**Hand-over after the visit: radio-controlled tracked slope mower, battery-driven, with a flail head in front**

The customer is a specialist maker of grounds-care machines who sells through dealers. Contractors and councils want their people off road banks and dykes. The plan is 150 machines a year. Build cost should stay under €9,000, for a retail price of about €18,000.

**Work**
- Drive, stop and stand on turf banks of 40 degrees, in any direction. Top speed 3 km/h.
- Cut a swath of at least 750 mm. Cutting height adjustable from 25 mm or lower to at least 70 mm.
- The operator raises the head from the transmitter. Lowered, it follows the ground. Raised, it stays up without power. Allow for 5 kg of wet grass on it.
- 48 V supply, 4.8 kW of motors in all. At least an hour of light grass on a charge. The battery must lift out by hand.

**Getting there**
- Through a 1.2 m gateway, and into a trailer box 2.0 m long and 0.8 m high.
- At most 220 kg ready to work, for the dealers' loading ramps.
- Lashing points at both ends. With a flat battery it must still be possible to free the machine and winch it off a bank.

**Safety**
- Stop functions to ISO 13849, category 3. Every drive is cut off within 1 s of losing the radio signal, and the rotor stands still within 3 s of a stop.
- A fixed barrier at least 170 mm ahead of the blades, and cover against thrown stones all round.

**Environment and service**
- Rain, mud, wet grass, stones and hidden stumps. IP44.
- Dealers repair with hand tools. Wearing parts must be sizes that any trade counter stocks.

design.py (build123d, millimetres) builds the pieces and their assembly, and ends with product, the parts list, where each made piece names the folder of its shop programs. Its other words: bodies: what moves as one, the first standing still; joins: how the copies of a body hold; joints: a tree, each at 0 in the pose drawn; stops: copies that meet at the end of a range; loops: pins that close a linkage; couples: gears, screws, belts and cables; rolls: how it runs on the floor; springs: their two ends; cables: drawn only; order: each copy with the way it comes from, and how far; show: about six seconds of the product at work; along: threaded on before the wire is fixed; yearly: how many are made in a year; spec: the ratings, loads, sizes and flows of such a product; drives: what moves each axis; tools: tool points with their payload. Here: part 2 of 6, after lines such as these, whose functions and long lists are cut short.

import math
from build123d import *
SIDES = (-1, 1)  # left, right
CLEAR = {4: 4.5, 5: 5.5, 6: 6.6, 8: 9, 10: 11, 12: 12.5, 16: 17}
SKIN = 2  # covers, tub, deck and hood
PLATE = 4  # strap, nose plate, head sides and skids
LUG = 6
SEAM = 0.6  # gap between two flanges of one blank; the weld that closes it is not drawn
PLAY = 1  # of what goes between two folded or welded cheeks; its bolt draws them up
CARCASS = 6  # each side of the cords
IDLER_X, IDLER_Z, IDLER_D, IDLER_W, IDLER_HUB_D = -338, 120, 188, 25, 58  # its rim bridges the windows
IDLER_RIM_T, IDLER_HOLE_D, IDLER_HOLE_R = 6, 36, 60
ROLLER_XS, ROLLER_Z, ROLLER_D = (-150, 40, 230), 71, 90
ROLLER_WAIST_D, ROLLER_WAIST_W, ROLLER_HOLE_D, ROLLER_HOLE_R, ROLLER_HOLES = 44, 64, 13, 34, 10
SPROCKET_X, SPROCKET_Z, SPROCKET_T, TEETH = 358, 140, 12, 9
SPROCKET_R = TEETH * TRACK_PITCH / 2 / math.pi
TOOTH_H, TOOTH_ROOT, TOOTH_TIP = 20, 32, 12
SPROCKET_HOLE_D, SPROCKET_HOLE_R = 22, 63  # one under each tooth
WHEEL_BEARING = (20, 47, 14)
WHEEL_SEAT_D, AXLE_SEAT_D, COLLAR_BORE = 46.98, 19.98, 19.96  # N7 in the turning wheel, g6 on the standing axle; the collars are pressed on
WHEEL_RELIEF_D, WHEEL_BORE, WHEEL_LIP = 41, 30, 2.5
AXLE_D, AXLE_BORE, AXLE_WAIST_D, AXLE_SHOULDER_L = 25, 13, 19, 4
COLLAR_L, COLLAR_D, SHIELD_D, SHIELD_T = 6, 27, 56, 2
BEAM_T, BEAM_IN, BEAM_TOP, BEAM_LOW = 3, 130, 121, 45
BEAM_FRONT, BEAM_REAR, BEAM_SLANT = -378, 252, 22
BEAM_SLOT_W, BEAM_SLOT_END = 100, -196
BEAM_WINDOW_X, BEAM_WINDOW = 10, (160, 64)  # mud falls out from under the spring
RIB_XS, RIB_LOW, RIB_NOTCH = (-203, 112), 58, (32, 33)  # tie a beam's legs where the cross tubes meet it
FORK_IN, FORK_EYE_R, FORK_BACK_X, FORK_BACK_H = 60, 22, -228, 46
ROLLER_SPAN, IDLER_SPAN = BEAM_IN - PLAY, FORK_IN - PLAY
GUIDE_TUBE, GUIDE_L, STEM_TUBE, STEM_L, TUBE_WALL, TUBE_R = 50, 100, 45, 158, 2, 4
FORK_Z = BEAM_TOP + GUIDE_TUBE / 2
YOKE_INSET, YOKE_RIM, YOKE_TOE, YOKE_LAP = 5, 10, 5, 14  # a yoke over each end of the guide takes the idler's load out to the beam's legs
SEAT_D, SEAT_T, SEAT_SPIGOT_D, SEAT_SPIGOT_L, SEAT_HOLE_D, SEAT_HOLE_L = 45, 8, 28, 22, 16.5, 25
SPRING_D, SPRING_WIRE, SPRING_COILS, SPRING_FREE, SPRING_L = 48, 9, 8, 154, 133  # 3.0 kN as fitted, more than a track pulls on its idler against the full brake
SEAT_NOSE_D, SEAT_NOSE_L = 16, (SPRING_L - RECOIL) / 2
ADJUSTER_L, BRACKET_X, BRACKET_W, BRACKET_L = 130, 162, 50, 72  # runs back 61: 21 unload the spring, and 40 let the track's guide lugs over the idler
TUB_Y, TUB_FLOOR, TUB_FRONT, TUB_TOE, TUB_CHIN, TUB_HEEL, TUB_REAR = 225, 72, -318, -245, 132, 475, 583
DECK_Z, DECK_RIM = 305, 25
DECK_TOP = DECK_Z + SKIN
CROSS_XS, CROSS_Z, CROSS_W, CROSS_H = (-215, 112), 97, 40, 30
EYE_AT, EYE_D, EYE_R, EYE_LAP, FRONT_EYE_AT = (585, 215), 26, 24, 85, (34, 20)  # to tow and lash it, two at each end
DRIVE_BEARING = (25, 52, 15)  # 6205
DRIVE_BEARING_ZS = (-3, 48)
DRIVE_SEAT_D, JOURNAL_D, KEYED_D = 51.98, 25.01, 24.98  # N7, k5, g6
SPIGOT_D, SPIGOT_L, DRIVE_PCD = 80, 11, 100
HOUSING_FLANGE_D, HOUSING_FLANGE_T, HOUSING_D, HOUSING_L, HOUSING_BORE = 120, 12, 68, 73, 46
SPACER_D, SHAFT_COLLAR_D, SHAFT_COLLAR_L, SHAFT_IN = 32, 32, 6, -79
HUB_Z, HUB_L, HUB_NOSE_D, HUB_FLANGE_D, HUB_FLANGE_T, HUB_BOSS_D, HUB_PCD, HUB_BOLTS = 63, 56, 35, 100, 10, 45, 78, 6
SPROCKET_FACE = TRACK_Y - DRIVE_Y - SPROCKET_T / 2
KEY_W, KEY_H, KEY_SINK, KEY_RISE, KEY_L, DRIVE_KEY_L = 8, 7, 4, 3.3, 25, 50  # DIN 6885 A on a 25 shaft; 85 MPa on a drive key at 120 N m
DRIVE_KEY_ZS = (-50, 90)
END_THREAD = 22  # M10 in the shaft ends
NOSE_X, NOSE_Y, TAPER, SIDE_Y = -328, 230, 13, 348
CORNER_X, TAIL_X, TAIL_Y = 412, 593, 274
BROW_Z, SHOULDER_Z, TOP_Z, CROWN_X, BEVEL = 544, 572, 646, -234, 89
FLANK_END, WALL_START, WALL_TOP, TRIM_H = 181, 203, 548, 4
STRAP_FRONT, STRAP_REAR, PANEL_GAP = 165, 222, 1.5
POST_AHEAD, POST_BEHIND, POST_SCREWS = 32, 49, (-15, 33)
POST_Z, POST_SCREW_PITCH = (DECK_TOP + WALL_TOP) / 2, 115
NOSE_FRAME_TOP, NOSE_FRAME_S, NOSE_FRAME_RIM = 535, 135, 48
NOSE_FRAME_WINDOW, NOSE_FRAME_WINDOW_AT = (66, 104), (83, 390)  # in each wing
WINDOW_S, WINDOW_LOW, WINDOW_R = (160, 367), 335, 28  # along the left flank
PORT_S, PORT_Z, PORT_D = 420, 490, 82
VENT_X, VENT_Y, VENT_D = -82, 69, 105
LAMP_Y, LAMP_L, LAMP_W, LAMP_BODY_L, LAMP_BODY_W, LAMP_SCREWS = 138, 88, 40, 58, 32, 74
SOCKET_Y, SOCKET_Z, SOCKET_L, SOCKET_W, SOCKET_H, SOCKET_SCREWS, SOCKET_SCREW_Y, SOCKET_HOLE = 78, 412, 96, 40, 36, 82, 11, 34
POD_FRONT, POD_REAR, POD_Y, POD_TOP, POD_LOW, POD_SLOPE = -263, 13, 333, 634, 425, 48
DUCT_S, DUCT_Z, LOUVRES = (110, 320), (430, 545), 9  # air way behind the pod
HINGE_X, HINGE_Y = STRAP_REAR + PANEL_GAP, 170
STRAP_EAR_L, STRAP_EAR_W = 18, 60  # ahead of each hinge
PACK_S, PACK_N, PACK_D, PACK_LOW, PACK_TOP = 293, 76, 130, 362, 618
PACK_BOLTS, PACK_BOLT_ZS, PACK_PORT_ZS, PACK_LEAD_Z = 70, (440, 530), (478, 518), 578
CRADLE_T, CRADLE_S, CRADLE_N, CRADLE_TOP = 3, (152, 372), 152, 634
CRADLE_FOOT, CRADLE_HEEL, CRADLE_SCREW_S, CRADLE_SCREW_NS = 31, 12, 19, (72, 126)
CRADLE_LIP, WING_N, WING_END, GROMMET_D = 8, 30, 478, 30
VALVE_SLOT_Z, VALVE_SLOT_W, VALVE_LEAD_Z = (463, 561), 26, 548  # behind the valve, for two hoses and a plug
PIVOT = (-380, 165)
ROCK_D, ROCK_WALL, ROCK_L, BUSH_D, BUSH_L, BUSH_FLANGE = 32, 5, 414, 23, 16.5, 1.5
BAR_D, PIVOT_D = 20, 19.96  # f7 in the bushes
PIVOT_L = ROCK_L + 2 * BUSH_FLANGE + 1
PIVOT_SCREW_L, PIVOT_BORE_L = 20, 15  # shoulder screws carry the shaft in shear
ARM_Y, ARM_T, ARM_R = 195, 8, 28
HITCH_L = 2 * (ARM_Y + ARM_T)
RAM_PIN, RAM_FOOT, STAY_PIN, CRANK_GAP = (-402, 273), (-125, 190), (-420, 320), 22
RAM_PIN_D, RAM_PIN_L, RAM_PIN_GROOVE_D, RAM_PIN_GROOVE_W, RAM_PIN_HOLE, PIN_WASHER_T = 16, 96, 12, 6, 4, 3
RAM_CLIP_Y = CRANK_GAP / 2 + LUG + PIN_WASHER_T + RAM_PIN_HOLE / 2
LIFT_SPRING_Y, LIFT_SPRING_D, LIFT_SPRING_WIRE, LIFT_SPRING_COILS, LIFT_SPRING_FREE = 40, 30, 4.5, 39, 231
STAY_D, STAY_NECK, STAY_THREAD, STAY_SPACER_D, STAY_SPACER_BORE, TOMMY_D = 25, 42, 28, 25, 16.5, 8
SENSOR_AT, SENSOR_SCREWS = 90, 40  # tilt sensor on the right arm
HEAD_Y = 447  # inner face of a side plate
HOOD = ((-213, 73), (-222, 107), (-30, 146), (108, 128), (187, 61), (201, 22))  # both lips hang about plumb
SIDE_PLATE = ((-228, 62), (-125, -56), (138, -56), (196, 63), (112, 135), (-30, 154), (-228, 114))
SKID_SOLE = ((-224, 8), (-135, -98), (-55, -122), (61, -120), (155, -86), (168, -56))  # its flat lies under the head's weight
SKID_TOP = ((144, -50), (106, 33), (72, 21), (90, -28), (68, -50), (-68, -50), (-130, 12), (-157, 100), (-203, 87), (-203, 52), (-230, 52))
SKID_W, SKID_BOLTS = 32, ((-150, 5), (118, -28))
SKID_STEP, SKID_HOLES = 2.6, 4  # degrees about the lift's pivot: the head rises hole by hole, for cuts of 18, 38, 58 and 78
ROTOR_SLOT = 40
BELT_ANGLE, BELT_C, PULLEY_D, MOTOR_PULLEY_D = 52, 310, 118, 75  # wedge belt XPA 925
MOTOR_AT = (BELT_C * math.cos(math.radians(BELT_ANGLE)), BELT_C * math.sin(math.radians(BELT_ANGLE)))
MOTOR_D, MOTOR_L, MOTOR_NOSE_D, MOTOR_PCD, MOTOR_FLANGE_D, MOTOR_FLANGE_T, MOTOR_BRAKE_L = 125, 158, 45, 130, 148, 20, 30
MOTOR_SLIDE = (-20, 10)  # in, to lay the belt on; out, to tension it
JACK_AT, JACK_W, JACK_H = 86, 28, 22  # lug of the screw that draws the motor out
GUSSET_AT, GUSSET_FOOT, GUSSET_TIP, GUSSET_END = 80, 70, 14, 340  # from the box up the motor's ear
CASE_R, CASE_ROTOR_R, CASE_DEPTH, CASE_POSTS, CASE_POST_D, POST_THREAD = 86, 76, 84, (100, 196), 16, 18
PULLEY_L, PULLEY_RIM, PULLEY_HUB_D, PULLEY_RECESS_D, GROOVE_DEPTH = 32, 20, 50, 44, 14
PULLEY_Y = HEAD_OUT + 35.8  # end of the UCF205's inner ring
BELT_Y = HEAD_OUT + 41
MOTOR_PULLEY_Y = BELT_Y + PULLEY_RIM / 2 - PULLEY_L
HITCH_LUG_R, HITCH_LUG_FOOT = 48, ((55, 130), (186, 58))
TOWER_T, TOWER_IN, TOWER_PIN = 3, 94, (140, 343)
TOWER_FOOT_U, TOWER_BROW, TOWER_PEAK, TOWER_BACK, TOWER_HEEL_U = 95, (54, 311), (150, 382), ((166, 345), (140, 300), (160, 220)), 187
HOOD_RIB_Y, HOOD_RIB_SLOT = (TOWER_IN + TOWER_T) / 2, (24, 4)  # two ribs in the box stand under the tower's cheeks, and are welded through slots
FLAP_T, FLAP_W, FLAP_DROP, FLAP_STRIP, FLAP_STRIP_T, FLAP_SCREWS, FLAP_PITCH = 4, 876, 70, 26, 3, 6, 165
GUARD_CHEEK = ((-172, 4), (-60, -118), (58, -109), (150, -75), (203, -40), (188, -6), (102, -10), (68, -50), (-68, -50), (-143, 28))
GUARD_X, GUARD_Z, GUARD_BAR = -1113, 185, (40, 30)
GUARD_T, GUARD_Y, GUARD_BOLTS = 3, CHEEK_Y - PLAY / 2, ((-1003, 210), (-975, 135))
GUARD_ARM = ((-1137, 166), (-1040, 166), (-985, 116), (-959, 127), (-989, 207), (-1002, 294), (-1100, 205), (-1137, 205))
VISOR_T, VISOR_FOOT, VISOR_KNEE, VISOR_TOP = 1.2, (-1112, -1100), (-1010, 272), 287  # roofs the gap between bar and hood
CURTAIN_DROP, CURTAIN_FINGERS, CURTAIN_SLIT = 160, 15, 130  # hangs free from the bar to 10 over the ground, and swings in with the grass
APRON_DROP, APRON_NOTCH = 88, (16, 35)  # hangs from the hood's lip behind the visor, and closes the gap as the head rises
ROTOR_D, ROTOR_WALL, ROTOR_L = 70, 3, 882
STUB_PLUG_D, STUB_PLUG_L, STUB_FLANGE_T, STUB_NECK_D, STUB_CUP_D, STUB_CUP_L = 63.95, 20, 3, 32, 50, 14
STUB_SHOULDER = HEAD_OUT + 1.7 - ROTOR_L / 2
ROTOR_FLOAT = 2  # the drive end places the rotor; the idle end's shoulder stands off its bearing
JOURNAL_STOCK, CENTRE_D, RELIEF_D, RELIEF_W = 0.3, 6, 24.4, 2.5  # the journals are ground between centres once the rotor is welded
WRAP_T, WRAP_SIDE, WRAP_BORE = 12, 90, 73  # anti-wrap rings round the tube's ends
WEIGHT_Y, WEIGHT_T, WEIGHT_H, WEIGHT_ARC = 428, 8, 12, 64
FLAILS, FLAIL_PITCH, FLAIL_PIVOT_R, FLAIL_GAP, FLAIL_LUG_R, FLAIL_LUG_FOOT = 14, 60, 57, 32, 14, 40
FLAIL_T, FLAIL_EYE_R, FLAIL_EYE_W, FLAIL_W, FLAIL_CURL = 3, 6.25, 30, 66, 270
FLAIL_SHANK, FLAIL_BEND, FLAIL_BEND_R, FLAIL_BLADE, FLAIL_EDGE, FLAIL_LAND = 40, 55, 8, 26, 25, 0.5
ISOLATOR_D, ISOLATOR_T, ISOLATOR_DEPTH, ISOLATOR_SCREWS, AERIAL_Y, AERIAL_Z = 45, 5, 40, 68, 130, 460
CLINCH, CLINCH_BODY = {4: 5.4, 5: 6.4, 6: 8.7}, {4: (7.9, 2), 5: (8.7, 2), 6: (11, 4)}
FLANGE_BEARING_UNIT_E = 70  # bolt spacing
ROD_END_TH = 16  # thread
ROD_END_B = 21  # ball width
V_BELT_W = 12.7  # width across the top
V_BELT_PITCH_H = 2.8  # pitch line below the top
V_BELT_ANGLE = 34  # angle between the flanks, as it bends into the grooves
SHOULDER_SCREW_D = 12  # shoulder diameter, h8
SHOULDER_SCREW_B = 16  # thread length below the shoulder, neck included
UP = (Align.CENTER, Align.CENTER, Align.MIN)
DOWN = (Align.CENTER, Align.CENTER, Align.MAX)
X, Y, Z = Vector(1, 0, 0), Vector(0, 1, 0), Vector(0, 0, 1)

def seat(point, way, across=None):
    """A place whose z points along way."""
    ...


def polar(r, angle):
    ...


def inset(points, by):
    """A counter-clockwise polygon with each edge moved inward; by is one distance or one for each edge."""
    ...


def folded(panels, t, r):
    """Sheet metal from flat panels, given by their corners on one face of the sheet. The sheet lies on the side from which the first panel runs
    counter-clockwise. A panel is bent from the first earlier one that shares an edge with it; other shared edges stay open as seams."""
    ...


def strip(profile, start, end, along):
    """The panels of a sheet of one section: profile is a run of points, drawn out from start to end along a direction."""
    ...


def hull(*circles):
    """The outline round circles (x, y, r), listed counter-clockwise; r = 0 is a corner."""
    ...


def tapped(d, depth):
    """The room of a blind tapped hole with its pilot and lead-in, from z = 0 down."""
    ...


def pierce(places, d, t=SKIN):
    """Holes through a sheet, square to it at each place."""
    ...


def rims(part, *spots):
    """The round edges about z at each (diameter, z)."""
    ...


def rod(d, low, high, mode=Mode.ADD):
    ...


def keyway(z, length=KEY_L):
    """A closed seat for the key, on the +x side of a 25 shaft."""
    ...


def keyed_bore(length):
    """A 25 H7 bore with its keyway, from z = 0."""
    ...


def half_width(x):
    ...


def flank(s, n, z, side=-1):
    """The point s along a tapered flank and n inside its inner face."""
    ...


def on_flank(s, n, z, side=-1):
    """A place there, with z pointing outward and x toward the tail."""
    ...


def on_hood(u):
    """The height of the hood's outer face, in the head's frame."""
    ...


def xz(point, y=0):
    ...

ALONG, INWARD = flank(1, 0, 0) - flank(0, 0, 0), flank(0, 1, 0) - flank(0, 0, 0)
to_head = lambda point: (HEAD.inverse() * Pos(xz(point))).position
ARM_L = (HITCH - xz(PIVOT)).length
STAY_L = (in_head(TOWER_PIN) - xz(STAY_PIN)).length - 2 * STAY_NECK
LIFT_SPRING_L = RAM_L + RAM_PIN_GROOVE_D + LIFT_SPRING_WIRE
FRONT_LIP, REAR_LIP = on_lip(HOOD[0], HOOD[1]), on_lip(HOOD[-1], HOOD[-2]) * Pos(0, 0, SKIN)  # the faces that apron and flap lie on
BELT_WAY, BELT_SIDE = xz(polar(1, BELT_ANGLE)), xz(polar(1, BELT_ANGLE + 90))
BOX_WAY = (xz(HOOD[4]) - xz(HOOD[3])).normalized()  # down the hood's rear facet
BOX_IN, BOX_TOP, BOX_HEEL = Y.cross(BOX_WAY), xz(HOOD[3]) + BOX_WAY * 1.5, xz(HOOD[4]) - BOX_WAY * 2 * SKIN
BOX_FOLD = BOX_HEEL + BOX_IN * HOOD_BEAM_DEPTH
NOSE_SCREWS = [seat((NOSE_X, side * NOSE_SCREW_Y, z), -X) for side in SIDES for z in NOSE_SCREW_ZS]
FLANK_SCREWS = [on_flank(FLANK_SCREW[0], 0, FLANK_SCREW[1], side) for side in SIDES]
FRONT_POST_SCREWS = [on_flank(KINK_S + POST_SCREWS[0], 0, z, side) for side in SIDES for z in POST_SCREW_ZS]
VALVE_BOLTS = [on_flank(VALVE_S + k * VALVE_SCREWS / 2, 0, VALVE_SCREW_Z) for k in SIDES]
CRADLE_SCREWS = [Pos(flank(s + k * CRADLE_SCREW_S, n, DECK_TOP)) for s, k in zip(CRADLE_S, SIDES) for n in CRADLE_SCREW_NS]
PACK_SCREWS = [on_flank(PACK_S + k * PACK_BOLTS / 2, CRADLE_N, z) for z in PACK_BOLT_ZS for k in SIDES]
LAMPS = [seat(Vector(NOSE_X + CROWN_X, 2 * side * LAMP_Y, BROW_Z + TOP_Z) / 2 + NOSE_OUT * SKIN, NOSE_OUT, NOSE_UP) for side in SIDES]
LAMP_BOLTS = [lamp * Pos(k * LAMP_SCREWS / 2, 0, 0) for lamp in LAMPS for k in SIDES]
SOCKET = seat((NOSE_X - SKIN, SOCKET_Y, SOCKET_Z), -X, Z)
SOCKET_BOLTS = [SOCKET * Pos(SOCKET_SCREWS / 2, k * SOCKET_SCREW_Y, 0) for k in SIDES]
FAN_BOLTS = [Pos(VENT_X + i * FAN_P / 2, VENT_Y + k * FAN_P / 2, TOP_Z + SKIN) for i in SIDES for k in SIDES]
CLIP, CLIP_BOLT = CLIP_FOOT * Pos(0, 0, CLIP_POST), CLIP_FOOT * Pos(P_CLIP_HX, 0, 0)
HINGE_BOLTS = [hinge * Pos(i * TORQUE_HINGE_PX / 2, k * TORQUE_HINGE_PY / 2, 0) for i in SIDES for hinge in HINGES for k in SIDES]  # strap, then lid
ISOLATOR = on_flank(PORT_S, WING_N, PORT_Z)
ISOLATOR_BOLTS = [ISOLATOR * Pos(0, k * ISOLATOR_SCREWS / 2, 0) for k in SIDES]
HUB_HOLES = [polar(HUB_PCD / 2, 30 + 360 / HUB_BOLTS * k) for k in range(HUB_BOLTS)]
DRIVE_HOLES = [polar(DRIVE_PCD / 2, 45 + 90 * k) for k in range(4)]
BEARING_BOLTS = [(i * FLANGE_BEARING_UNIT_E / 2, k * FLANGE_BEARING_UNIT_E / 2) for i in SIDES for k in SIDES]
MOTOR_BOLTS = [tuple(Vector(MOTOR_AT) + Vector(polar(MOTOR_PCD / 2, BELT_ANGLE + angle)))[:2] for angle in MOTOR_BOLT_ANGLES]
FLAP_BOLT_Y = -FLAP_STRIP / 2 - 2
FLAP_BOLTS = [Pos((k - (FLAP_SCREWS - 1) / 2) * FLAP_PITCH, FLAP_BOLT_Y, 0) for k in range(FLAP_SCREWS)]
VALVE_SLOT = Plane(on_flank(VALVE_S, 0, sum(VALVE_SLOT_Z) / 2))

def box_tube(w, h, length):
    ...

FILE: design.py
def make_post():
    high = (WALL_TOP - DECK_TOP) / 2
    with BuildPart() as post:
        add(folded(strip([ALONG * -POST_AHEAD, (0, 0, 0), X * POST_BEHIND], high, -high, Z), SKIN, SKIN))
        pierce([seat(spot + Z * (k * POST_SCREW_PITCH / 2), way) for spot, way in ((ALONG * POST_SCREWS[0], INWARD), (X * POST_SCREWS[1], Y)) for k in SIDES], CLEAR[6])
    return post.part


def strap_ears(grow):
    with BuildPart() as ears:
        with BuildSketch(Plane.XY.offset(TOP_Z)):
            with Locations(*[(STRAP_FRONT, side * HINGE_Y) for side in SIDES]):
                RectangleRounded(2 * (STRAP_EAR_L + grow), STRAP_EAR_W + 2 * grow, 8 + grow)
        extrude(amount=PLATE)
    return ears.part


def make_strap():
    half = [(SIDE_Y - 1, WALL_TOP), (SIDE_Y - 1, SHOULDER_Z), (SIDE_Y - BEVEL, TOP_Z)]
    with BuildPart() as strap:
        add(folded(strip([(0, y, z) for y, z in half + [(-y, z) for y, z in half[::-1]]], STRAP_FRONT, STRAP_REAR, X), PLATE, PLATE))
        add(strap_ears(0))
        pierce(HINGE_BOLTS[:4], CLINCH[6], PLATE)
    return strap.part


def valve_slot():
    with BuildPart() as slot:
        with BuildSketch(VALVE_SLOT):
            SlotOverall(VALVE_SLOT_Z[1] - VALVE_SLOT_Z[0], VALVE_SLOT_W, 90)
        extrude(amount=2 * SKIN, both=True)
    return slot.part


def make_nose_frame():
    plan = [flank(NOSE_FRAME_S, 0, 0, -1), flank(0, 0, 0, -1), flank(0, 0, 0, 1), flank(NOSE_FRAME_S, 0, 0, 1)]
    with BuildPart() as frame:
        add(folded(strip(plan, DECK_TOP, NOSE_FRAME_TOP, Z), SKIN, SKIN))
        with BuildSketch(Plane.YZ.offset(NOSE_X)):
            with Locations((0, (DECK_TOP + NOSE_FRAME_TOP) / 2)):
                RectangleRounded(2 * (NOSE_Y - NOSE_FRAME_RIM), NOSE_FRAME_TOP - DECK_TOP - 60, 20)
        extrude(amount=SKIN, mode=Mode.SUBTRACT)
        with BuildSketch(*[Plane(on_flank(NOSE_FRAME_WINDOW_AT[0], 0, NOSE_FRAME_WINDOW_AT[1], side)) for side in SIDES]):
            RectangleRounded(*NOSE_FRAME_WINDOW, 12)
        extrude(amount=SKIN, both=True, mode=Mode.SUBTRACT)
        pierce(NOSE_SCREWS + FLANK_SCREWS + VALVE_BOLTS, CLEAR[6])
        add(valve_slot(), mode=Mode.SUBTRACT)
    return frame.part


def make_pivot_lug():
    foot = TUB_FRONT - PLATE - PIVOT[0]
    with BuildPart() as lug:
        with BuildSketch(Plane.XZ):
            add(hull((0, 0, 22), (foot, -28, 0), (foot, 70, 0)))
            Circle(SHOULDER_SCREW_D / 2, mode=Mode.SUBTRACT)  # H8 for the shoulder screw
            with Locations(FRONT_EYE_AT):
                Circle(EYE_D / 2, mode=Mode.SUBTRACT)
        extrude(amount=LUG / 2, both=True)
    return lug.part


def make_ram_lug():
    x, z = CROSS_XS[0] - RAM_FOOT[0], CROSS_Z - RAM_FOOT[1]
    with BuildPart() as lug:
        with BuildSketch(Plane.XZ):
            knee = (-12, -52, 26)  # the barrel passes ahead of it
            add(hull((0, 0, 18), knee))
            add(hull(knee, (x - 12, z + CROSS_H / 2 + 8, 0), (x - 12, z - 10, 0), (x + CROSS_W / 2 + 20, z - 10, 0)))
            Circle(RAM_PIN_D / 2 + 0.15, mode=Mode.SUBTRACT)
            with Locations((x, z)):
                RectangleRounded(CROSS_W, CROSS_H, TUBE_R, mode=Mode.SUBTRACT)
        extrude(amount=LUG / 2, both=True)
    return lug.part


# Track units
def make_track_beam():
    y, z = BEAM_IN / 2, BEAM_TOP - BEAM_T
    leg = [(BEAM_FRONT, z), (BEAM_REAR, z), (BEAM_REAR, BEAM_LOW + BEAM_SLANT), (BEAM_REAR - BEAM_SLANT, BEAM_LOW), (BEAM_FRONT + BEAM_SLANT, BEAM_LOW), (BEAM_FRONT, BEAM_LOW + BEAM_SLANT)]
    with BuildPart() as beam:
        add(folded([*strip([xz(p) for p in leg[:2]], -y, y, Y), *([xz(p, side * y) for p in leg] for side in SIDES)], BEAM_T, BEAM_T))
        with BuildSketch(Plane.XY.offset(z)):  # the idler stands in this slot
            with Locations((BEAM_FRONT, 0)):
                RectangleRounded(2 * (BEAM_SLOT_END - BEAM_FRONT), BEAM_SLOT_W, 8)
            with Locations((BEAM_WINDOW_X, 0)):
                RectangleRounded(*BEAM_WINDOW, 16)
        extrude(amount=BEAM_T, mode=Mode.SUBTRACT)
        pierce([seat((x, side * y, ROLLER_Z), Y) for x in ROLLER_XS for side in SIDES], CLEAR[12], BEAM_T)
    return beam.part


def make_beam_rib():
    with BuildPart() as rib:
        with BuildSketch(Plane.YZ) as outline:
            with Locations((0, RIB_LOW)):
                Rectangle(BEAM_IN, BEAM_TOP - BEAM_T - RIB_LOW, align=(Align.CENTER, Align.MIN))
            chamfer(outline.vertices().group_by(Axis.Y)[-1], 2 * BEAM_T)
            with Locations((0, BEAM_TOP - BEAM_T)):  # the idler runs back into this notch
                RectangleRounded(RIB_NOTCH[0], 2 * RIB_NOTCH[1], 6, mode=Mode.SUBTRACT)
        extrude(amount=BEAM_T / 2, both=True)
    return rib.part


def make_fork_guide():
    return box_tube(GUIDE_TUBE, GUIDE_TUBE, GUIDE_L)


def make_guide_yoke():
    leg = BEAM_IN / 2 + BEAM_T + 0.15
    half = [(leg + YOKE_TOE, -YOKE_LAP), (leg + YOKE_TOE, 0), (GUIDE_TUBE / 2 + YOKE_RIM / 2, GUIDE_TUBE + YOKE_RIM)]
    with BuildPart() as yoke:
        with BuildSketch(Plane.YZ) as outline:
            Polygon(*half, *[(-y, z) for y, z in half[::-1]], align=None)
            fillet(outline.vertices().group_by(Axis.Y)[-1], YOKE_RIM)
            RectangleRounded(GUIDE_TUBE + 0.3, 2 * GUIDE_TUBE + 0.3, TUBE_R, mode=Mode.SUBTRACT)
            RectangleRounded(2 * leg, 2 * YOKE_LAP, 2 * BEAM_T, align=(Align.CENTER, Align.MAX), mode=Mode.SUBTRACT)  # it straddles the beam
        extrude(amount=PLATE / 2, both=True)
    return yoke.part


def make_fork_stem():
    return box_tube(STEM_TUBE, STEM_TUBE, STEM_L)


def make_adjuster_bracket():
    y, z = BRACKET_W / 2, GUIDE_TUBE / 2
    leg = [(PLATE, -z), (PLATE, z), (24, z), (BRACKET_L / 2, 0), (BRACKET_L, 12 - z), (BRACKET_L, -z)]  # low behind, where a spanner reaches the adjuster
    with BuildPart() as bracket:
        add(folded([*strip([xz(p) for p in leg[:2]], -y, y, Y), *([xz(p, side * y) for p in leg] for side in SIDES)], PLATE, PLATE))
        pierce([seat((0, 0, 0), X)], CLEAR[16], PLATE)
    return bracket.part


def make_fork_cheek():
    x, low, high = FORK_BACK_X - IDLER_X, *(FORK_Z - IDLER_Z + k * FORK_BACK_H / 2 for k in SIDES)
    with BuildPart() as cheek:
        with BuildSketch(Plane.XZ):
            add(hull((0, 0, FORK_EYE_R), (x - 24, low, 0), (x, low, 0), (x, high, 0), (x - 24, high, 0)))
            Circle(CLEAR[12] / 2, mode=Mode.SUBTRACT)
        extrude(amount=LUG / 2, both=True)
    return cheek.part


def make_fork_back():
    with BuildPart() as back:
        with BuildSketch():
            Rectangle(FORK_IN, FORK_BACK_H)
        extrude(amount=LUG)
    return back.part


def make_spring_seat():
    with BuildPart() as spring_seat:
        rod(SEAT_D, -SEAT_T, 0)
        rod(SEAT_SPIGOT_D, 0, SEAT_SPIGOT_L)
        rod(SEAT_NOSE_D, SEAT_SPIGOT_L, SEAT_NOSE_L)
        rod(SEAT_HOLE_D, -SEAT_T, SEAT_HOLE_L - SEAT_T, Mode.SUBTRACT)
        chamfer(rims(spring_seat, (SEAT_SPIGOT_D, SEAT_SPIGOT_L)), 2)
        chamfer(rims(spring_seat, (SEAT_D, 0), (SEAT_NOSE_D, SEAT_NOSE_L), (SEAT_HOLE_D, -SEAT_T)), 0.5)
    return spring_seat.part


def make_track_spring():
    with BuildPart() as spring:
        rod(SPRING_D, 0, SPRING_L)
        rod(SPRING_D - 2 * SPRING_WIRE, 0, SPRING_L, Mode.SUBTRACT)
    return spring.part


def bearing_seat(span):
    """How far from the middle of a wheel its bearings seat, when it is span wide over its collars."""
    return span / 2 - COLLAR_L - WHEEL_BEARING[2]


def wheel_end(span):
    return span / 2 - COLLAR_L + WHEEL_LIP


def wheel_bore(span):
    """The room for two 6204 bearings and the axle."""
    inner, end = bearing_seat(span), wheel_end(span)
    half = [(WHEEL_BORE, inner - 2), (WHEEL_RELIEF_D, inner - 2), (WHEEL_RELIEF_D, inner), (WHEEL_SEAT_D, inner), (WHEEL_SEAT_D, end - 1), (WHEEL_SEAT_D + 2, end), (0, end)]
    return Solid.revolve(Face(Wire.make_polygon([(d / 2, 0, z) for d, z in half] + [(d / 2, 0, -z) for d, z in half[::-1]])), 360, Axis.Z)


ROLLER_HOLE_XY = [polar(ROLLER_HOLE_R, 360 / ROLLER_HOLES * k) for k in range(ROLLER_HOLES)]


def make_roller():
    end, waist = wheel_end(ROLLER_SPAN), ROLLER_WAIST_W / 2
    with BuildPart() as roller:
        rod(ROLLER_WAIST_D, -waist, waist)
        rod(ROLLER_D, waist, end)
        rod(ROLLER_D, -end, -waist)
        chamfer(rims(roller, (ROLLER_D, end), (ROLLER_D, -end)), 2)
        add(wheel_bore(ROLLER_SPAN), mode=Mode.SUBTRACT)
        with Locations(*ROLLER_HOLE_XY):
            rod(ROLLER_HOLE_D, -end, end, Mode.SUBTRACT)
    return roller.part


def make_idler():
    with BuildPart() as rim:
        with BuildSketch():
            Circle(IDLER_D / 2)
            Circle(IDLER_D / 2 - IDLER_RIM_T, mode=Mode.SUBTRACT)
            with Locations((IDLER_D / 2, 0)):
                Rectangle(4 * IDLER_RIM_T, SEAM, mode=Mode.SUBTRACT)  # butt seam, welded and dressed
        extrude(amount=IDLER_W / 2, both=True)
    return rim.part


def make_idler_web():
    with BuildPart() as web:
        with BuildSketch():
            Circle(IDLER_D / 2 - IDLER_RIM_T)
            Circle(IDLER_HUB_D / 2 + 0.1, mode=Mode.SUBTRACT)
            with PolarLocations(IDLER_HOLE_R, 6, 30):
                Circle(IDLER_HOLE_D / 2, mode=Mode.SUBTRACT)
        extrude(amount=PLATE / 2, both=True)
    return web.part


def make_idler_hub():
    end = wheel_end(IDLER_SPAN)
    with BuildPart() as hub:
        rod(IDLER_HUB_D, -end, end)
        chamfer(rims(hub, *[(IDLER_HUB_D, k * end) for k in SIDES]), 1)
        add(wheel_bore(IDLER_SPAN), mode=Mode.SUBTRACT)
    return hub.part


def wheel_axle(span):
    end = span / 2 - 0.5  # the collars take the bolt's clamp
    with BuildPart() as axle:
        rod(AXLE_SEAT_D, -end, end)
        rod(AXLE_D, -bearing_seat(span), bearing_seat(span))
        rod(AXLE_BORE, -end, end, Mode.SUBTRACT)
        chamfer(rims(axle, (AXLE_SEAT_D, end), (AXLE_SEAT_D, -end)), 1)
    return axle.part


def make_roller_axle():
    waist = bearing_seat(ROLLER_SPAN) - AXLE_SHOULDER_L
    with BuildPart() as axle:
        add(wheel_axle(ROLLER_SPAN))
        with BuildSketch():
            Circle(AXLE_D)
            Circle(AXLE_WAIST_D / 2, mode=Mode.SUBTRACT)
        extrude(amount=waist, both=True, mode=Mode.SUBTRACT)
    return axle.part


def make_idler_axle():
    return wheel_axle(IDLER_SPAN)


def make_axle_collar():
    with BuildPart() as collar:
        rod(COLLAR_D, 0, COLLAR_L)
        rod(SHIELD_D, COLLAR_L - SHIELD_T, COLLAR_L)  # keeps grass off the bearing's seal
        rod(COLLAR_BORE, 0, COLLAR_L, Mode.SUBTRACT)
        chamfer(rims(collar, (COLLAR_BORE, 0)), 0.5)
        chamfer(rims(collar, (SHIELD_D, COLLAR_L)), 1)  # leads it in between the cheeks
    return collar.part


def make_sprocket():
    root = SPROCKET_R - CARCASS
    with BuildPart() as sprocket:
        with BuildSketch():
            Circle(root)
            with PolarLocations(0, TEETH):
                add(hull((root - 6, -TOOTH_ROOT / 2 - 1, 0), (root + TOOTH_H - TOOTH_TIP / 2, 0, TOOTH_TIP / 2), (root - 6, TOOTH_ROOT / 2 + 1, 0)))
            Circle(HUB_BOSS_D / 2 + 0.15, mode=Mode.SUBTRACT)
            with PolarLocations(SPROCKET_HOLE_R, TEETH):
                Circle(SPROCKET_HOLE_D / 2, mode=Mode.SUBTRACT)
        extrude(amount=SPROCKET_T)
        with Locations(*HUB_HOLES):
            Hole(CLEAR[8] / 2)
    return sprocket.part


def make_sprocket_hub():
    face = SPROCKET_FACE - HUB_Z
    with BuildPart() as hub:
        rod(HUB_NOSE_D, 0, face)  # the shaft seal runs here
        rod(HUB_FLANGE_D, face - HUB_FLANGE_T, face)
        rod(HUB_BOSS_D, face, HUB_L)
        chamfer(rims(hub, (HUB_NOSE_D, 0), (HUB_BOSS_D, HUB_L), (HUB_FLANGE_D, face), (HUB_FLANGE_D, face - HUB_FLANGE_T)), 1)
        add(keyed_bore(HUB_L), mode=Mode.SUBTRACT)
        with Locations((0, 0, face - HUB_FLANGE_T)):
            with Locations(*HUB_HOLES):
                Cylinder(4, HUB_FLANGE_T, align=UP, mode=Mode.SUBTRACT)  # M8
    return hub.part


SHAFT_END = HUB_Z + HUB_L - 1


def make_drive_shaft():
    collar = DRIVE_BEARING_ZS[0]
    with BuildPart() as shaft:
        rod(KEYED_D, SHAFT_IN, SHAFT_END)
        rod(JOURNAL_D, collar, HUB_Z)
        rod(SHAFT_COLLAR_D, collar - SHAFT_COLLAR_L, collar)
        chamfer(rims(shaft, (KEYED_D, SHAFT_IN), (KEYED_D, SHAFT_END)), 1)
        add([keyway(z, DRIVE_KEY_L) for z in DRIVE_KEY_ZS], mode=Mode.SUBTRACT)
        with Locations((0, 0, SHAFT_END)):
            add(tapped(10, END_THREAD), mode=Mode.SUBTRACT)
    return shaft.part


def make_drive_housing():
    with BuildPart() as housing:
        rod(SPIGOT_D - 0.05, -SPIGOT_L, 0)
        rod(HOUSING_FLANGE_D, 0, HOUSING_FLANGE_T)
        rod(HOUSING_D, HOUSING_FLANGE_T, HOUSING_L)
        rod(HOUSING_BORE, -SPIGOT_L, HOUSING_L, Mode.SUBTRACT)
        rod(DRIVE_SEAT_D, -SPIGOT_L, DRIVE_BEARING_ZS[0] + DRIVE_BEARING[2], Mode.SUBTRACT)
        rod(DRIVE_SEAT_D, DRIVE_BEARING_ZS[1], HOUSING_L, Mode.SUBTRACT)
        chamfer(rims(housing, (SPIGOT_D - 0.05, -SPIGOT_L), (HOUSING_D, HOUSING_L), (HOUSING_FLANGE_D, 0), (HOUSING_FLANGE_D, HOUSING_FLANGE_T)), 1)
        chamfer(rims(housing, (DRIVE_SEAT_D, -SPIGOT_L), (DRIVE_SEAT_D, HOUSING_L)), 0.5)
        with Locations(*DRIVE_HOLES):
            Cylinder(CLEAR[8] / 2, HOUSING_FLANGE_T, align=UP, mode=Mode.SUBTRACT)
    return housing.part


def sleeve(d, bore, length):
    with BuildPart() as tube:
        rod(d, 0, length)
        rod(bore, 0, length, Mode.SUBTRACT)
        chamfer(rims(tube, (d, length), (bore, length)), 0.5)
    return tube.part


def make_bearing_spacer():
    return sleeve(SPACER_D, 25.2, DRIVE_BEARING_ZS[1] - DRIVE_BEARING_ZS[0] - DRIVE_BEARING[2])


# Lift
def make_rock_tube():
    with BuildPart() as tube:
        rod(ROCK_D, -ROCK_L / 2, ROCK_L / 2)
        rod(ROCK_D - 2 * ROCK_WALL, -ROCK_L / 2, ROCK_L / 2, Mode.SUBTRACT)
        rod(BUSH_D, ROCK_L / 2 - BUSH_L - 1, ROCK_L / 2, Mode.SUBTRACT)
        rod(BUSH_D, -ROCK_L / 2, BUSH_L + 1 - ROCK_L / 2, Mode.SUBTRACT)
    return tube.part


def make_lift_arm():
    with BuildPart() as arm:
        with BuildSketch():
            add(hull((0, 0, ARM_R + 2), (ARM_L, 0, ARM_R)))
            Circle(ROCK_D / 2 + 0.15, mode=Mode.SUBTRACT)
            with Locations((ARM_L, 0)):
                Circle(BAR_D / 2 + 0.15, mode=Mode.SUBTRACT)
        extrude(amount=ARM_T / 2, both=True)
        with Locations(*[(SENSOR_AT + k * SENSOR_SCREWS / 2, 0) for k in SIDES]):
            Cylinder(2.5, ARM_T, mode=Mode.SUBTRACT)  # M5
    return arm.part


def make_crank():
    ram, stay = [(x - PIVOT[0], z - PIVOT[1]) for x, z in (RAM_PIN, STAY_PIN)]
    with BuildPart() as crank:
        with BuildSketch(Plane.XZ):
            add(hull((0, 0, 28), (*ram, 22), (*stay, 20)))
            for spot, d in (((0, 0), ROCK_D + 0.3), (ram, RAM_PIN_D + 0.3), (stay, 16.3)):
                with Locations(spot):
                    Circle(d / 2, mode=Mode.SUBTRACT)
        extrude(amount=LUG / 2, both=True)
    return crank.part


def make_ram_pin():
    with BuildPart() as pin:
        rod(RAM_PIN_D, -RAM_PIN_L / 2, RAM_PIN_L / 2)
        chamfer(rims(pin, *[(RAM_PIN_D, k * RAM_PIN_L / 2) for k in SIDES]), 1)
        with BuildSketch(*[Plane.XY.offset(k * LIFT_SPRING_Y) for k in SIDES]):  # the springs' hooks lie in these grooves
            Circle(RAM_PIN_D)
            Circle(RAM_PIN_GROOVE_D / 2, mode=Mode.SUBTRACT)
        extrude(amount=RAM_PIN_GROOVE_W / 2, both=True, mode=Mode.SUBTRACT)
        pierce([seat(Z * k * RAM_CLIP_Y, X) for k in SIDES], RAM_PIN_HOLE, RAM_PIN_D)
    return pin.part


def make_lift_spring():
    r = (LIFT_SPRING_D - LIFT_SPRING_WIRE) / 2
    hook = 2 * r - LIFT_SPRING_WIRE
    with BuildPart() as spring:
        rod(LIFT_SPRING_D, hook, LIFT_SPRING_L - hook)
        rod(LIFT_SPRING_D - 2 * LIFT_SPRING_WIRE, hook, LIFT_SPRING_L - hook, Mode.SUBTRACT)
        for z, way in ((r, Y), (LIFT_SPRING_L - r, -Y)):
            with BuildSketch(Plane.XY.offset(z)):
                with Locations((r, 0)):
                    Circle(LIFT_SPRING_WIRE / 2)
            revolve(axis=Axis(Z * z, way), revolution_arc=250)
        with Locations((0, 0, LIFT_SPRING_L / 2)):
            Box(2 * LIFT_SPRING_D, 2 * LIFT_SPRING_D, LIFT_SPRING_L, mode=Mode.INTERSECT)
    return spring.part


def tapped_bar(d, length, thread, depth):
    with BuildPart() as bar:
        rod(d, -length / 2, length / 2)
        chamfer(rims(bar, (d, length / 2), (d, -length / 2)), 1)
        with Locations(*[seat(Z * (k * length / 2), Z * k) for k in SIDES]):
            add(tapped(thread, depth), mode=Mode.SUBTRACT)
    return bar.part


def make_pivot_shaft():
    with BuildPart() as shaft:
        add(tapped_bar(PIVOT_D, PIVOT_L, 10, PIVOT_BORE_L + SHOULDER_SCREW_B + 2))
        with Locations(*[seat(Z * (k * PIVOT_L / 2), Z * k) for k in SIDES]):
            rod(SHOULDER_SCREW_D, -PIVOT_BORE_L, 0, Mode.SUBTRACT)
        chamfer(rims(shaft, *[(SHOULDER_SCREW_D, k * PIVOT_L / 2) for k in SIDES]), 0.5)
    return shaft.part


def make_hitch_bar():
    return tapped_bar(BAR_D, HITCH_L, 10, END_THREAD)


def make_stay():
    """A turnbuckle: the thread at -z is left-handed."""
    with BuildPart() as stay:
        add(tapped_bar(STAY_D, STAY_L, ROD_END_TH, STAY_THREAD))
        pierce([seat((0, 0, 0), X)], TOMMY_D, STAY_D)
    return stay.part


def make_stay_spacer():
    return sleeve(STAY_SPACER_D, STAY_SPACER_BORE, (TOWER_IN - ROD_END_B - PLAY) / 2)

def make_pump_cradle():
    (front, rear), heel, toe, shoulder = CRADLE_S, DECK_TOP + CRADLE_HEEL, 28, SHOULDER_Z - 4
    back = [(front, CRADLE_N, heel), (front, CRADLE_N, CRADLE_TOP), (rear, CRADLE_N, CRADLE_TOP), (rear, CRADLE_N, heel)]
    sole = lambda s, n: [(s, n + toe, DECK_TOP), (s, CRADLE_N - CRADLE_HEEL, DECK_TOP)]
    side = lambda s, n: [(s, CRADLE_N, heel), (s, CRADLE_N, CRADLE_TOP), (s, BEVEL, CRADLE_TOP), (s, n, shoulder), (s, n, DECK_TOP + toe), *sole(s, n)]
    feet = [sole(s, n) + sole(s + k * CRADLE_FOOT, n)[::-1] for s, n, k in zip(CRADLE_S, (CRADLE_LIP, WING_N), SIDES)]
    wing = [(rear, WING_N, DECK_TOP + toe), (rear, WING_N, shoulder), (WING_END, WING_N, shoulder), (WING_END, WING_N, PORT_Z - PORT_D)]
    with BuildPart() as cradle:
        add(folded([[flank(*p) for p in panel] for panel in (back, side(front, CRADLE_LIP), side(rear, WING_N), wing, *feet)], CRADLE_T, PLATE))
        pierce(CRADLE_SCREWS, CLEAR[6], CRADLE_T)
        pierce(PACK_SCREWS, CLEAR[8], CRADLE_T)
        pierce(ISOLATOR_BOLTS, CLINCH[5], CRADLE_T)
        pierce([ISOLATOR], ISOLATOR_D + 1, CRADLE_T)
        pierce([on_flank(PACK_S, CRADLE_N, PACK_LEAD_Z), *[seat(flank(front, PACK_N, z), ALONG) for z in PACK_PORT_ZS]], GROMMET_D, CRADLE_T)
    return cradle.part


# Flail head
def make_hood():
    with BuildPart() as hood:
        add(folded(strip([xz(p) for p in HOOD], -HEAD_Y, HEAD_Y, Y), SKIN, SKIN))
        pierce([lip * bolt for lip in (FRONT_LIP, REAR_LIP) for bolt in FLAP_BOLTS], CLEAR[6])
    return hood.part


def make_hood_beam():
    top = BOX_TOP + (BOX_FOLD - BOX_TOP).normalized() * SEAM
    with BuildPart() as beam:
        add(folded(strip([top, BOX_FOLD, BOX_HEEL], HEAD_Y, -HEAD_Y, Y), SKIN, SKIN))
        for edge, shares in ((BOX_TOP, (0.3, 0.7)), (BOX_HEEL, (0.5,))):
            leg = edge - BOX_FOLD
            with BuildSketch(*[Plane(seat(BOX_FOLD + leg * share + Y * side * HOOD_RIB_Y, Y.cross(leg), leg)) for share in shares for side in SIDES]):
                SlotOverall(*HOOD_RIB_SLOT)
            extrude(amount=SKIN, both=True, mode=Mode.SUBTRACT)
    return beam.part


def make_hood_rib():
    with BuildPart() as rib:
        with BuildSketch(Plane.XZ) as outline:
            Polygon(*[(p.X, p.Z) for p in (BOX_TOP, BOX_FOLD, BOX_HEEL)], align=None)
            chamfer(outline.vertices(), 8)
        extrude(amount=TOWER_T / 2, both=True)
    return rib.part


def side_plate(belt_side):
    with BuildPart() as plate:
        with BuildSketch(Plane.XZ) as outline:
            Polygon(*SIDE_PLATE, align=None)
            fillet(outline.vertices(), 6)
            if belt_side:
                add(hull((0, 0, CASE_ROTOR_R + PLATE), (*MOTOR_AT, CASE_R + PLATE)))
                with Locations(polar(BELT_C + JACK_AT, BELT_ANGLE)):
                    RectangleRounded(2 * (LUG + PLATE), JACK_W + 2 * PLATE, 4, BELT_ANGLE)
                for spots, d in (([MOTOR_AT], MOTOR_NOSE_D + 1), (MOTOR_BOLTS, CLEAR[8])):  # the motor slides to tension the belt
                    with Locations(*[Vector(spot) + Vector(polar(sum(MOTOR_SLIDE) / 2, BELT_ANGLE)) for spot in spots]):
                        SlotCenterToCenter(MOTOR_SLIDE[1] - MOTOR_SLIDE[0], d, BELT_ANGLE, mode=Mode.SUBTRACT)
                with Locations(*[polar(r, BELT_ANGLE) for r in CASE_POSTS]):
                    Circle(CLEAR[8] / 2, mode=Mode.SUBTRACT)
            with Locations((0, -CASE_ROTOR_R)):  # the rotor goes in from below
                SlotCenterToCenter(2 * CASE_ROTOR_R, ROTOR_SLOT, 90, mode=Mode.SUBTRACT)
            with Locations(*BEARING_BOLTS):
                Circle(CLEAR[10] / 2, mode=Mode.SUBTRACT)
            with Locations(*SKID_BOLTS):
                Circle(CLEAR[8] / 2, mode=Mode.SUBTRACT)
        extrude(amount=PLATE / 2, both=True)
    return plate.part


def make_left_side_plate():
    return side_plate(False)


def make_right_side_plate():
    return side_plate(True)


def make_jack_lug():
    with BuildPart() as lug:
        with BuildSketch() as outline:
            Rectangle(JACK_H, JACK_W, align=(Align.MIN, Align.CENTER))
            fillet(outline.vertices().group_by(Axis.X)[-1], 6)
            with Locations((MOTOR_FLANGE_T / 2, 0)):
                Circle(CLEAR[8] / 2, mode=Mode.SUBTRACT)
        extrude(amount=LUG)
    return lug.part


def make_motor_gusset():
    """x runs along the belt from the rotor's axis, y inward from the side plate."""
    outward = BOX_WAY.cross(Y)
    foot = (xz(HOOD[3]).dot(outward) + SKIN + (GUSSET_AT - PLATE / 2) * BELT_SIDE.dot(outward)) / BELT_WAY.dot(outward)
    with BuildPart() as gusset:
        with BuildSketch():
            Polygon((foot, 0), (GUSSET_END, 0), (GUSSET_END, GUSSET_TIP), (foot + 10, GUSSET_FOOT), (foot, GUSSET_FOOT), align=None)
        extrude(amount=PLATE / 2, both=True)
    return gusset.part


def make_hitch_lug():
    with BuildPart() as lug:
        with BuildSketch(Plane.XZ):
            add(hull((*HITCH_LUG_FOOT[0], 0), (*HITCH_LUG_FOOT[1], 0), (*MOTOR_AT, HITCH_LUG_R)))
            Polygon(*inset(HOOD[::-1], -SKIN), align=None, mode=Mode.SUBTRACT)
            with Locations(MOTOR_AT):
                Circle(BAR_D / 2 + 0.15, mode=Mode.SUBTRACT)
        extrude(amount=LUG / 2, both=True)
    return lug.part


def make_tower():
    y, knee = TOWER_IN / 2, inset(HOOD[::-1], -SKIN)[2]
    foot = (TOWER_FOOT_U, on_hood(TOWER_FOOT_U) + 1.2)
    cheek = [foot, TOWER_BROW, TOWER_PEAK, *TOWER_BACK, (TOWER_HEEL_U, on_hood(TOWER_HEEL_U)), knee]
    with BuildPart() as tower:
        add(folded([*strip([xz(p) for p in cheek[:3]], -y, y, Y), *([xz(p, side * y) for p in cheek] for side in SIDES)], TOWER_T, TOWER_T))
        pierce([seat(xz(TOWER_PIN, side * y), Y) for side in SIDES], 16.3, TOWER_T)
    return tower.part


def make_left_skid():
    with BuildPart() as skid:
        add(folded([[xz(p) for p in SKID_SOLE + SKID_TOP][::-1], *strip([xz(p) for p in SKID_SOLE], 0, -SKID_W, Y)], PLATE, PLATE))
        pierce([Pos(to_head(PIVOT)) * Rot(0, k * SKID_STEP, 0) * seat(xz(p) - to_head(PIVOT), Y) for p in SKID_BOLTS for k in range(SKID_HOLES)], CLEAR[8], PLATE)
        pierce([seat(to_head(p), Y) for p in GUARD_BOLTS], CLEAR[8], PLATE)
    return skid.part


def make_right_skid():
    with BuildPart() as skid:
        add(make_left_skid())
        mirror(about=Plane.XZ, mode=Mode.REPLACE)
    return skid.part


def bolted_plate(corners, bolts, t):
    with BuildPart() as plate:
        with BuildSketch(Plane.XZ) as outline:
            Polygon(*corners, align=None)
            fillet(outline.vertices(), 5)
            with Locations(*bolts):
                Circle(CLEAR[8] / 2, mode=Mode.SUBTRACT)
        extrude(amount=t / 2, both=True)
    return plate.part


def make_guard_cheek():
    return bolted_plate(GUARD_CHEEK, SKID_BOLTS, SKIN)


def make_guard_arm():
    return bolted_plate(GUARD_ARM, GUARD_BOLTS, GUARD_T)


GUARD_BAR_L = 2 * (GUARD_Y - GUARD_T)
GUARD_BAR_HOLES = [GUARD_BAR_L / 2 + bolt.position.X for bolt in FLAP_BOLTS]


def make_guard_bar():
    with BuildPart() as bar:
        add(box_tube(*GUARD_BAR, GUARD_BAR_L))
        pierce([seat((0, 0, z), X) for z in GUARD_BAR_HOLES], CLEAR[6], GUARD_BAR[0])
    return bar.part


def make_guard_visor():
    section = [*[(x, GUARD_Z + GUARD_BAR[1] / 2) for x in VISOR_FOOT], VISOR_KNEE, (VISOR_KNEE[0], VISOR_TOP)]
    with BuildPart() as visor:
        add(folded(strip([xz(p) for p in section], -GUARD_BAR_L / 2, GUARD_BAR_L / 2, Y), VISOR_T, SKIN))
    return visor.part


def make_wrap_ring():
    with BuildPart() as ring:
        with BuildSketch():
            RectangleRounded(WRAP_SIDE, WRAP_SIDE, (WRAP_SIDE - FLANGE_BEARING_UNIT_E) / 2)
            Circle(WRAP_BORE / 2, mode=Mode.SUBTRACT)
        extrude(amount=WRAP_T)
        with Locations(*BEARING_BOLTS):
            rod(10, 0, WRAP_T, Mode.SUBTRACT)  # M10, for the bearing's bolts
    return ring.part


def make_balance_weight():
    with BuildPart() as weight:
        with BuildSketch():
            Circle(ROTOR_D / 2 + WEIGHT_H)
            Circle(ROTOR_D / 2, mode=Mode.SUBTRACT)
            Polygon((0, 0), polar(ROTOR_D, -WEIGHT_ARC / 2), polar(ROTOR_D, WEIGHT_ARC / 2), align=None, mode=Mode.INTERSECT)
        extrude(amount=WEIGHT_T / 2, both=True)
    return weight.part


def make_rotor_tube():
    with BuildPart() as tube:
        rod(ROTOR_D, -ROTOR_L / 2, ROTOR_L / 2)
        rod(ROTOR_D - 2 * ROTOR_WALL, -ROTOR_L / 2, ROTOR_L / 2, Mode.SUBTRACT)
    return tube.part


IDLE_STUB_END = PULLEY_Y + 1 - ROTOR_L / 2
DRIVE_STUB_END = PULLEY_Y + PULLEY_L - 1 - ROTOR_L / 2
PULLEY_KEY = PULLEY_L / 2 - 1


def rotor_stub(shoulder, end, stock=0):
    """stock: what is left on the journal's radius, to be ground off."""
    journal = KEYED_D + 2 * stock  # h7 for the UCF205
    with BuildPart() as stub:
        rod(STUB_PLUG_D, -STUB_PLUG_L, 0)
        rod(ROTOR_D - 1, 0, STUB_FLANGE_T)
        rod(STUB_NECK_D, STUB_FLANGE_T, shoulder)
        rod(journal if stock else RELIEF_D, shoulder, shoulder + RELIEF_W)
        rod(journal, shoulder + RELIEF_W, end)
        rod(STUB_CUP_D, -STUB_PLUG_L, STUB_CUP_L - STUB_PLUG_L, Mode.SUBTRACT)
        chamfer(rims(stub, (STUB_PLUG_D, -STUB_PLUG_L)), 1)
        chamfer(rims(stub, (journal, end)), 1 + stock)
    return stub.part


def make_idle_stub():
    with BuildPart() as stub:
        add(rotor_stub(STUB_SHOULDER - ROTOR_FLOAT, IDLE_STUB_END))
        with Locations((0, 0, IDLE_STUB_END)):
            Cone(0, CENTRE_D / 2, CENTRE_D / 2, align=DOWN, mode=Mode.SUBTRACT)
    return stub.part


def make_drive_stub():
    with BuildPart() as stub:
        add(rotor_stub(STUB_SHOULDER, DRIVE_STUB_END))
        add(keyway(PULLEY_Y - ROTOR_L / 2 + PULLEY_KEY), mode=Mode.SUBTRACT)
        with Locations((0, 0, DRIVE_STUB_END)):
            add(tapped(10, END_THREAD), mode=Mode.SUBTRACT)
    return stub.part


def make_flail_lug():
    with BuildPart() as lug:
        with BuildSketch():
            add(hull((-FLAIL_PIVOT_R + 26, -FLAIL_LUG_FOOT / 2, 0), (0, 0, FLAIL_LUG_R), (-FLAIL_PIVOT_R + 26, FLAIL_LUG_FOOT / 2, 0)))
            with Locations((-FLAIL_PIVOT_R, 0)):
                Circle(ROTOR_D / 2, mode=Mode.SUBTRACT)
            Circle(6.15, mode=Mode.SUBTRACT)  # shoulder screw ISO 7379, 12
        extrude(amount=PLATE / 2, both=True)
    return lug.part


FLAIL_WAY, FLAIL_SIDE = Vector(polar(1, -FLAIL_BEND)), Vector(polar(1, 90 - FLAIL_BEND))  # along and across the shank; the blade lies along +x
FLAIL_KNEE = FLAIL_WAY * FLAIL_SHANK + FLAIL_SIDE * (FLAIL_BEND_R - FLAIL_EYE_R)  # centre of the blade's bend
FLAIL_TIP = FLAIL_KNEE + Vector(FLAIL_BLADE, -FLAIL_BEND_R)


def make_flail():
    with BuildPart() as flail:
        with BuildSketch(Plane.XZ):
            with BuildLine():
                ends = []
                for t in (0, FLAIL_T):  # the two faces of the strip: eye, shank, bend, blade
                    eye = CenterArc((0, 0), FLAIL_EYE_R + t, 270 - FLAIL_BEND - FLAIL_CURL, FLAIL_CURL)
                    bend = CenterArc(FLAIL_KNEE, FLAIL_BEND_R + t, 270 - FLAIL_BEND, FLAIL_BEND)
                    Line(eye @ 1, bend @ 0)
                    ends.append((eye @ 0, bend @ 1))
                Line(ends[0][0], ends[1][0])
                ground = (FLAIL_T - FLAIL_LAND) / math.tan(math.radians(FLAIL_EDGE))
                Polyline(ends[0][1], FLAIL_TIP, FLAIL_TIP - Y * FLAIL_LAND, FLAIL_TIP - Vector(ground, FLAIL_T), ends[1][1])
            make_face()
        extrude(amount=FLAIL_W / 2, both=True)
        with BuildSketch(Plane(origin=(0, 0, 0), x_dir=xz(tuple(FLAIL_WAY)), z_dir=xz(tuple(FLAIL_SIDE)))):  # the shank narrows to the eye
            for k in SIDES:
                Polygon(*[(-15, k * FLAIL_EYE_W / 2), (18, k * FLAIL_EYE_W / 2), (FLAIL_SHANK - 6, k * FLAIL_W / 2), (-15, k * FLAIL_W / 2)][::k], align=None)
        extrude(amount=FLAIL_W / 2, both=True, mode=Mode.SUBTRACT)
    return flail.part


GROOVE_FLOOR = V_BELT_W - 2 * GROOVE_DEPTH * math.tan(math.radians(V_BELT_ANGLE / 2))


def pulley(d, middle):
    """d: its datum diameter; middle: the belt's place from the hub's inner face."""
    top, floor, low, high = d / 2 + V_BELT_PITCH_H, GROOVE_FLOOR / 2, middle - PULLEY_RIM / 2, middle + PULLEY_RIM / 2
    with BuildPart() as sheave:
        rod(PULLEY_HUB_D, 0, PULLEY_L)
        rod(2 * top, low, high)
        chamfer(rims(sheave, (PULLEY_HUB_D, 0), (PULLEY_HUB_D, PULLEY_L), (2 * top, low), (2 * top, high)), 1)
        with BuildSketch(Plane.XZ):  # groove SPA, ISO 4183: 34 degrees up to diameter 118
            Polygon((top, middle - V_BELT_W / 2), (top, middle + V_BELT_W / 2), (top - GROOVE_DEPTH, middle + floor), (top - GROOVE_DEPTH, middle - floor), align=None)
        revolve(axis=Axis.Z, mode=Mode.SUBTRACT)
        add(keyed_bore(PULLEY_L), mode=Mode.SUBTRACT)
    return sheave.part


def make_pulley():
    with BuildPart() as sheave:
        add(pulley(PULLEY_D, BELT_Y - PULLEY_Y))
        rod(PULLEY_RECESS_D, -PULLEY_RIM, 0, Mode.SUBTRACT)  # the rim stands over the bearing's inner ring
    return sheave.part


def make_motor_pulley():
    return pulley(MOTOR_PULLEY_D, BELT_Y - MOTOR_PULLEY_Y)


def case_outline(grow):
    return hull((0, 0, CASE_ROTOR_R + grow), (BELT_C, 0, CASE_R + grow))


def make_belt_case_band():
    with BuildPart() as band:
        with BuildSketch():
            add(case_outline(SKIN))
            add(case_outline(0), mode=Mode.SUBTRACT)
            with Locations((BELT_C / 2, -CASE_R)):
                Rectangle(SEAM, CASE_R, math.degrees(math.asin((CASE_ROTOR_R - CASE_R) / BELT_C)), mode=Mode.SUBTRACT)  # butt seam, welded
        extrude(amount=CASE_DEPTH)
    return band.part


def make_belt_case_lid():
    with BuildPart() as lid:
        with BuildSketch():
            add(case_outline(SKIN))
            with Locations(*[(x, 0) for x in CASE_POSTS]):
                Circle(CLEAR[8] / 2, mode=Mode.SUBTRACT)
        extrude(amount=SKIN)
    return lid.part


def make_case_post():
    return tapped_bar(CASE_POST_D, CASE_DEPTH, 8, POST_THREAD)


def make_flap(drop=FLAP_DROP):
    with BuildPart() as flap:
        with BuildSketch():
            with Locations((0, (drop - FLAP_STRIP - 2) / 2)):
                RectangleRounded(FLAP_W, drop + FLAP_STRIP + 2, 4)
        extrude(amount=FLAP_T)
        pierce(FLAP_BOLTS, CLEAR[6], FLAP_T)
    return flap.part


def make_curtain():
    with BuildPart() as curtain:
        add(make_flap(CURTAIN_DROP))
        with BuildSketch():  # it is slit into fingers, so that a tussock lifts only those that it meets
            with Locations((0, CURTAIN_DROP)):
                with GridLocations(FLAP_W / CURTAIN_FINGERS, 0, CURTAIN_FINGERS - 1, 1):
                    SlotOverall(2 * CURTAIN_SLIT, 2, 90)
        extrude(amount=FLAP_T, mode=Mode.SUBTRACT)
    return curtain.part


def make_apron():
    with BuildPart() as apron:
        add(make_flap(APRON_DROP))
        with BuildSketch():  # room for the nuts of the guard's arms
            with Locations(*[(side * FLAP_W / 2, APRON_DROP) for side in SIDES]):
                RectangleRounded(2 * APRON_NOTCH[0], 2 * APRON_NOTCH[1], 4)
        extrude(amount=FLAP_T, mode=Mode.SUBTRACT)
    return apron.part


def make_flap_strip():
    with BuildPart() as bar:
        with BuildSketch():
            with Locations((0, FLAP_BOLT_Y)):
                RectangleRounded(FLAP_W, FLAP_STRIP, 4)
        extrude(amount=FLAP_STRIP_T)
        pierce(FLAP_BOLTS, CLEAR[6], FLAP_STRIP_T)
    return bar.part


# Covers
BROW_X = NOSE_X + (CROWN_X - NOSE_X) * (SHOULDER_Z - BROW_Z) / (TOP_Z - BROW_Z)
COVER_END = STRAP_FRONT - PANEL_GAP


def cover_point(x, z, side, proud=0):
    """A point on the front cover's flank or bevel, or proud of it sideways."""
    return Vector(x, side * (half_width(x) - BEVEL * max(0, z - SHOULDER_Z) / (TOP_Z - SHOULDER_Z) + proud), z)


def across(*spots):
    """A panel right across the front cover, whose right edge runs through the spots (x, z)."""
    return [cover_point(x, z, 1) for x, z in spots] + [cover_point(x, z, -1) for x, z in spots[::-1]]


def make_bonnet():
    panels = [across((COVER_END, TOP_Z), (CROWN_X, TOP_Z)), across((CROWN_X, TOP_Z), (BROW_X, SHOULDER_Z), (NOSE_X, BROW_Z)), across((NOSE_X, BROW_Z), (NOSE_X, DECK_Z))]
    with BuildPart() as bonnet:
        add(folded(panels, SKIN, SKIN))
        with BuildSketch(*[Plane(lamp) for lamp in LAMPS]):
            RectangleRounded(LAMP_BODY_L + 1, LAMP_BODY_W + 1, 6)
        extrude(amount=-SKIN, mode=Mode.SUBTRACT)
        add(strap_ears(PANEL_GAP), mode=Mode.SUBTRACT)
        pierce([Pos(VENT_X, VENT_Y, TOP_Z)], VENT_D)
        pierce([SOCKET], SOCKET_HOLE)
        pierce(NOSE_SCREWS, CLEAR[6])
        pierce(FAN_BOLTS, CLEAR[4])
        pierce(LAMP_BOLTS, CLINCH[4])
        pierce(SOCKET_BOLTS + [CLIP_BOLT], CLINCH[5])
    return bonnet.part


def flank_sheet(side):
    wall = [(NOSE_X, DECK_Z), (FLANK_END, DECK_Z), (FLANK_END, WALL_TOP - PANEL_GAP), (COVER_END, WALL_TOP - PANEL_GAP), (COVER_END, SHOULDER_Z), (BROW_X, SHOULDER_Z), (NOSE_X, BROW_Z)]
    bevel = [(BROW_X, SHOULDER_Z), (COVER_END, SHOULDER_Z), (COVER_END, TOP_Z), (CROWN_X, TOP_Z)]
    return folded([[cover_point(x, z, side) for x, z in panel[::-side]] for panel in (wall, bevel)], SKIN, SKIN)


def make_left_flank():
    with BuildPart() as panel:
        add(flank_sheet(-1))
        with BuildSketch(Plane(on_flank(sum(WINDOW_S) / 2, 0, TOP_Z))):  # window for the power pack
            RectangleRounded(WINDOW_S[1] - WINDOW_S[0], 2 * (TOP_Z - WINDOW_LOW), WINDOW_R)
        extrude(amount=2 * BEVEL, both=True, mode=Mode.SUBTRACT)
        pierce([on_flank(PORT_S, 0, PORT_Z)], PORT_D)
        add(valve_slot(), mode=Mode.SUBTRACT)
        pierce(FLANK_SCREWS[:1] + FRONT_POST_SCREWS[:2] + VALVE_BOLTS, CLEAR[6])
    return panel.part


def make_right_flank():
    with BuildPart() as panel:
        add(flank_sheet(1))
        with BuildSketch(Plane(on_flank(sum(DUCT_S) / 2, 0, sum(DUCT_Z) / 2, 1))):
            RectangleRounded(DUCT_S[1] - DUCT_S[0], DUCT_Z[1] - DUCT_Z[0], 20)
        extrude(amount=SKIN, mode=Mode.SUBTRACT)
        pierce(FLANK_SCREWS[1:] + FRONT_POST_SCREWS[2:], CLEAR[6])
    return panel.part


def make_pod():
    rise = math.tan(math.radians(POD_SLOPE))
    wall, bevel = 2.6, 3.6  # the pod's edges stand this far from the cover's inner face, sideways
    ends = [
        [Vector(x, POD_Y, POD_LOW), Vector(x, POD_Y, POD_TOP), cover_point(x, POD_TOP, 1, bevel), cover_point(x, SHOULDER_Z, 1, bevel), cover_point(x, POD_LOW - (POD_Y - half_width(x) - wall) * rise, 1, wall)]
        for x in (POD_FRONT, POD_REAR)
    ]
    between = lambda i, k: [ends[0][i], ends[0][k], ends[1][k], ends[1][i]]
    underside = Plane(origin=ends[0][0], x_dir=X, z_dir=(0, rise, -1))
    with BuildPart() as pod:
        add(folded([between(0, 1), between(1, 2), between(4, 0), *ends], SKIN, SKIN))
        with BuildSketch(underside):  # air inlet, out of the rain
            for k in range(LOUVRES):
                with Locations((25 + 20 * k, 14)):
                    SlotOverall(85 - 7 * k, 8, 90, align=(Align.MIN, Align.CENTER))
        extrude(amount=SKIN, mode=Mode.SUBTRACT)
    return pod.part


def wall_plan(start, grow=0):
    half = [(TAIL_X, TAIL_Y), (CORNER_X, SIDE_Y), (start, SIDE_Y)]
    return inset([(x, -y) for x, y in half[::-1]] + half, [-grow] * 5 + [0])
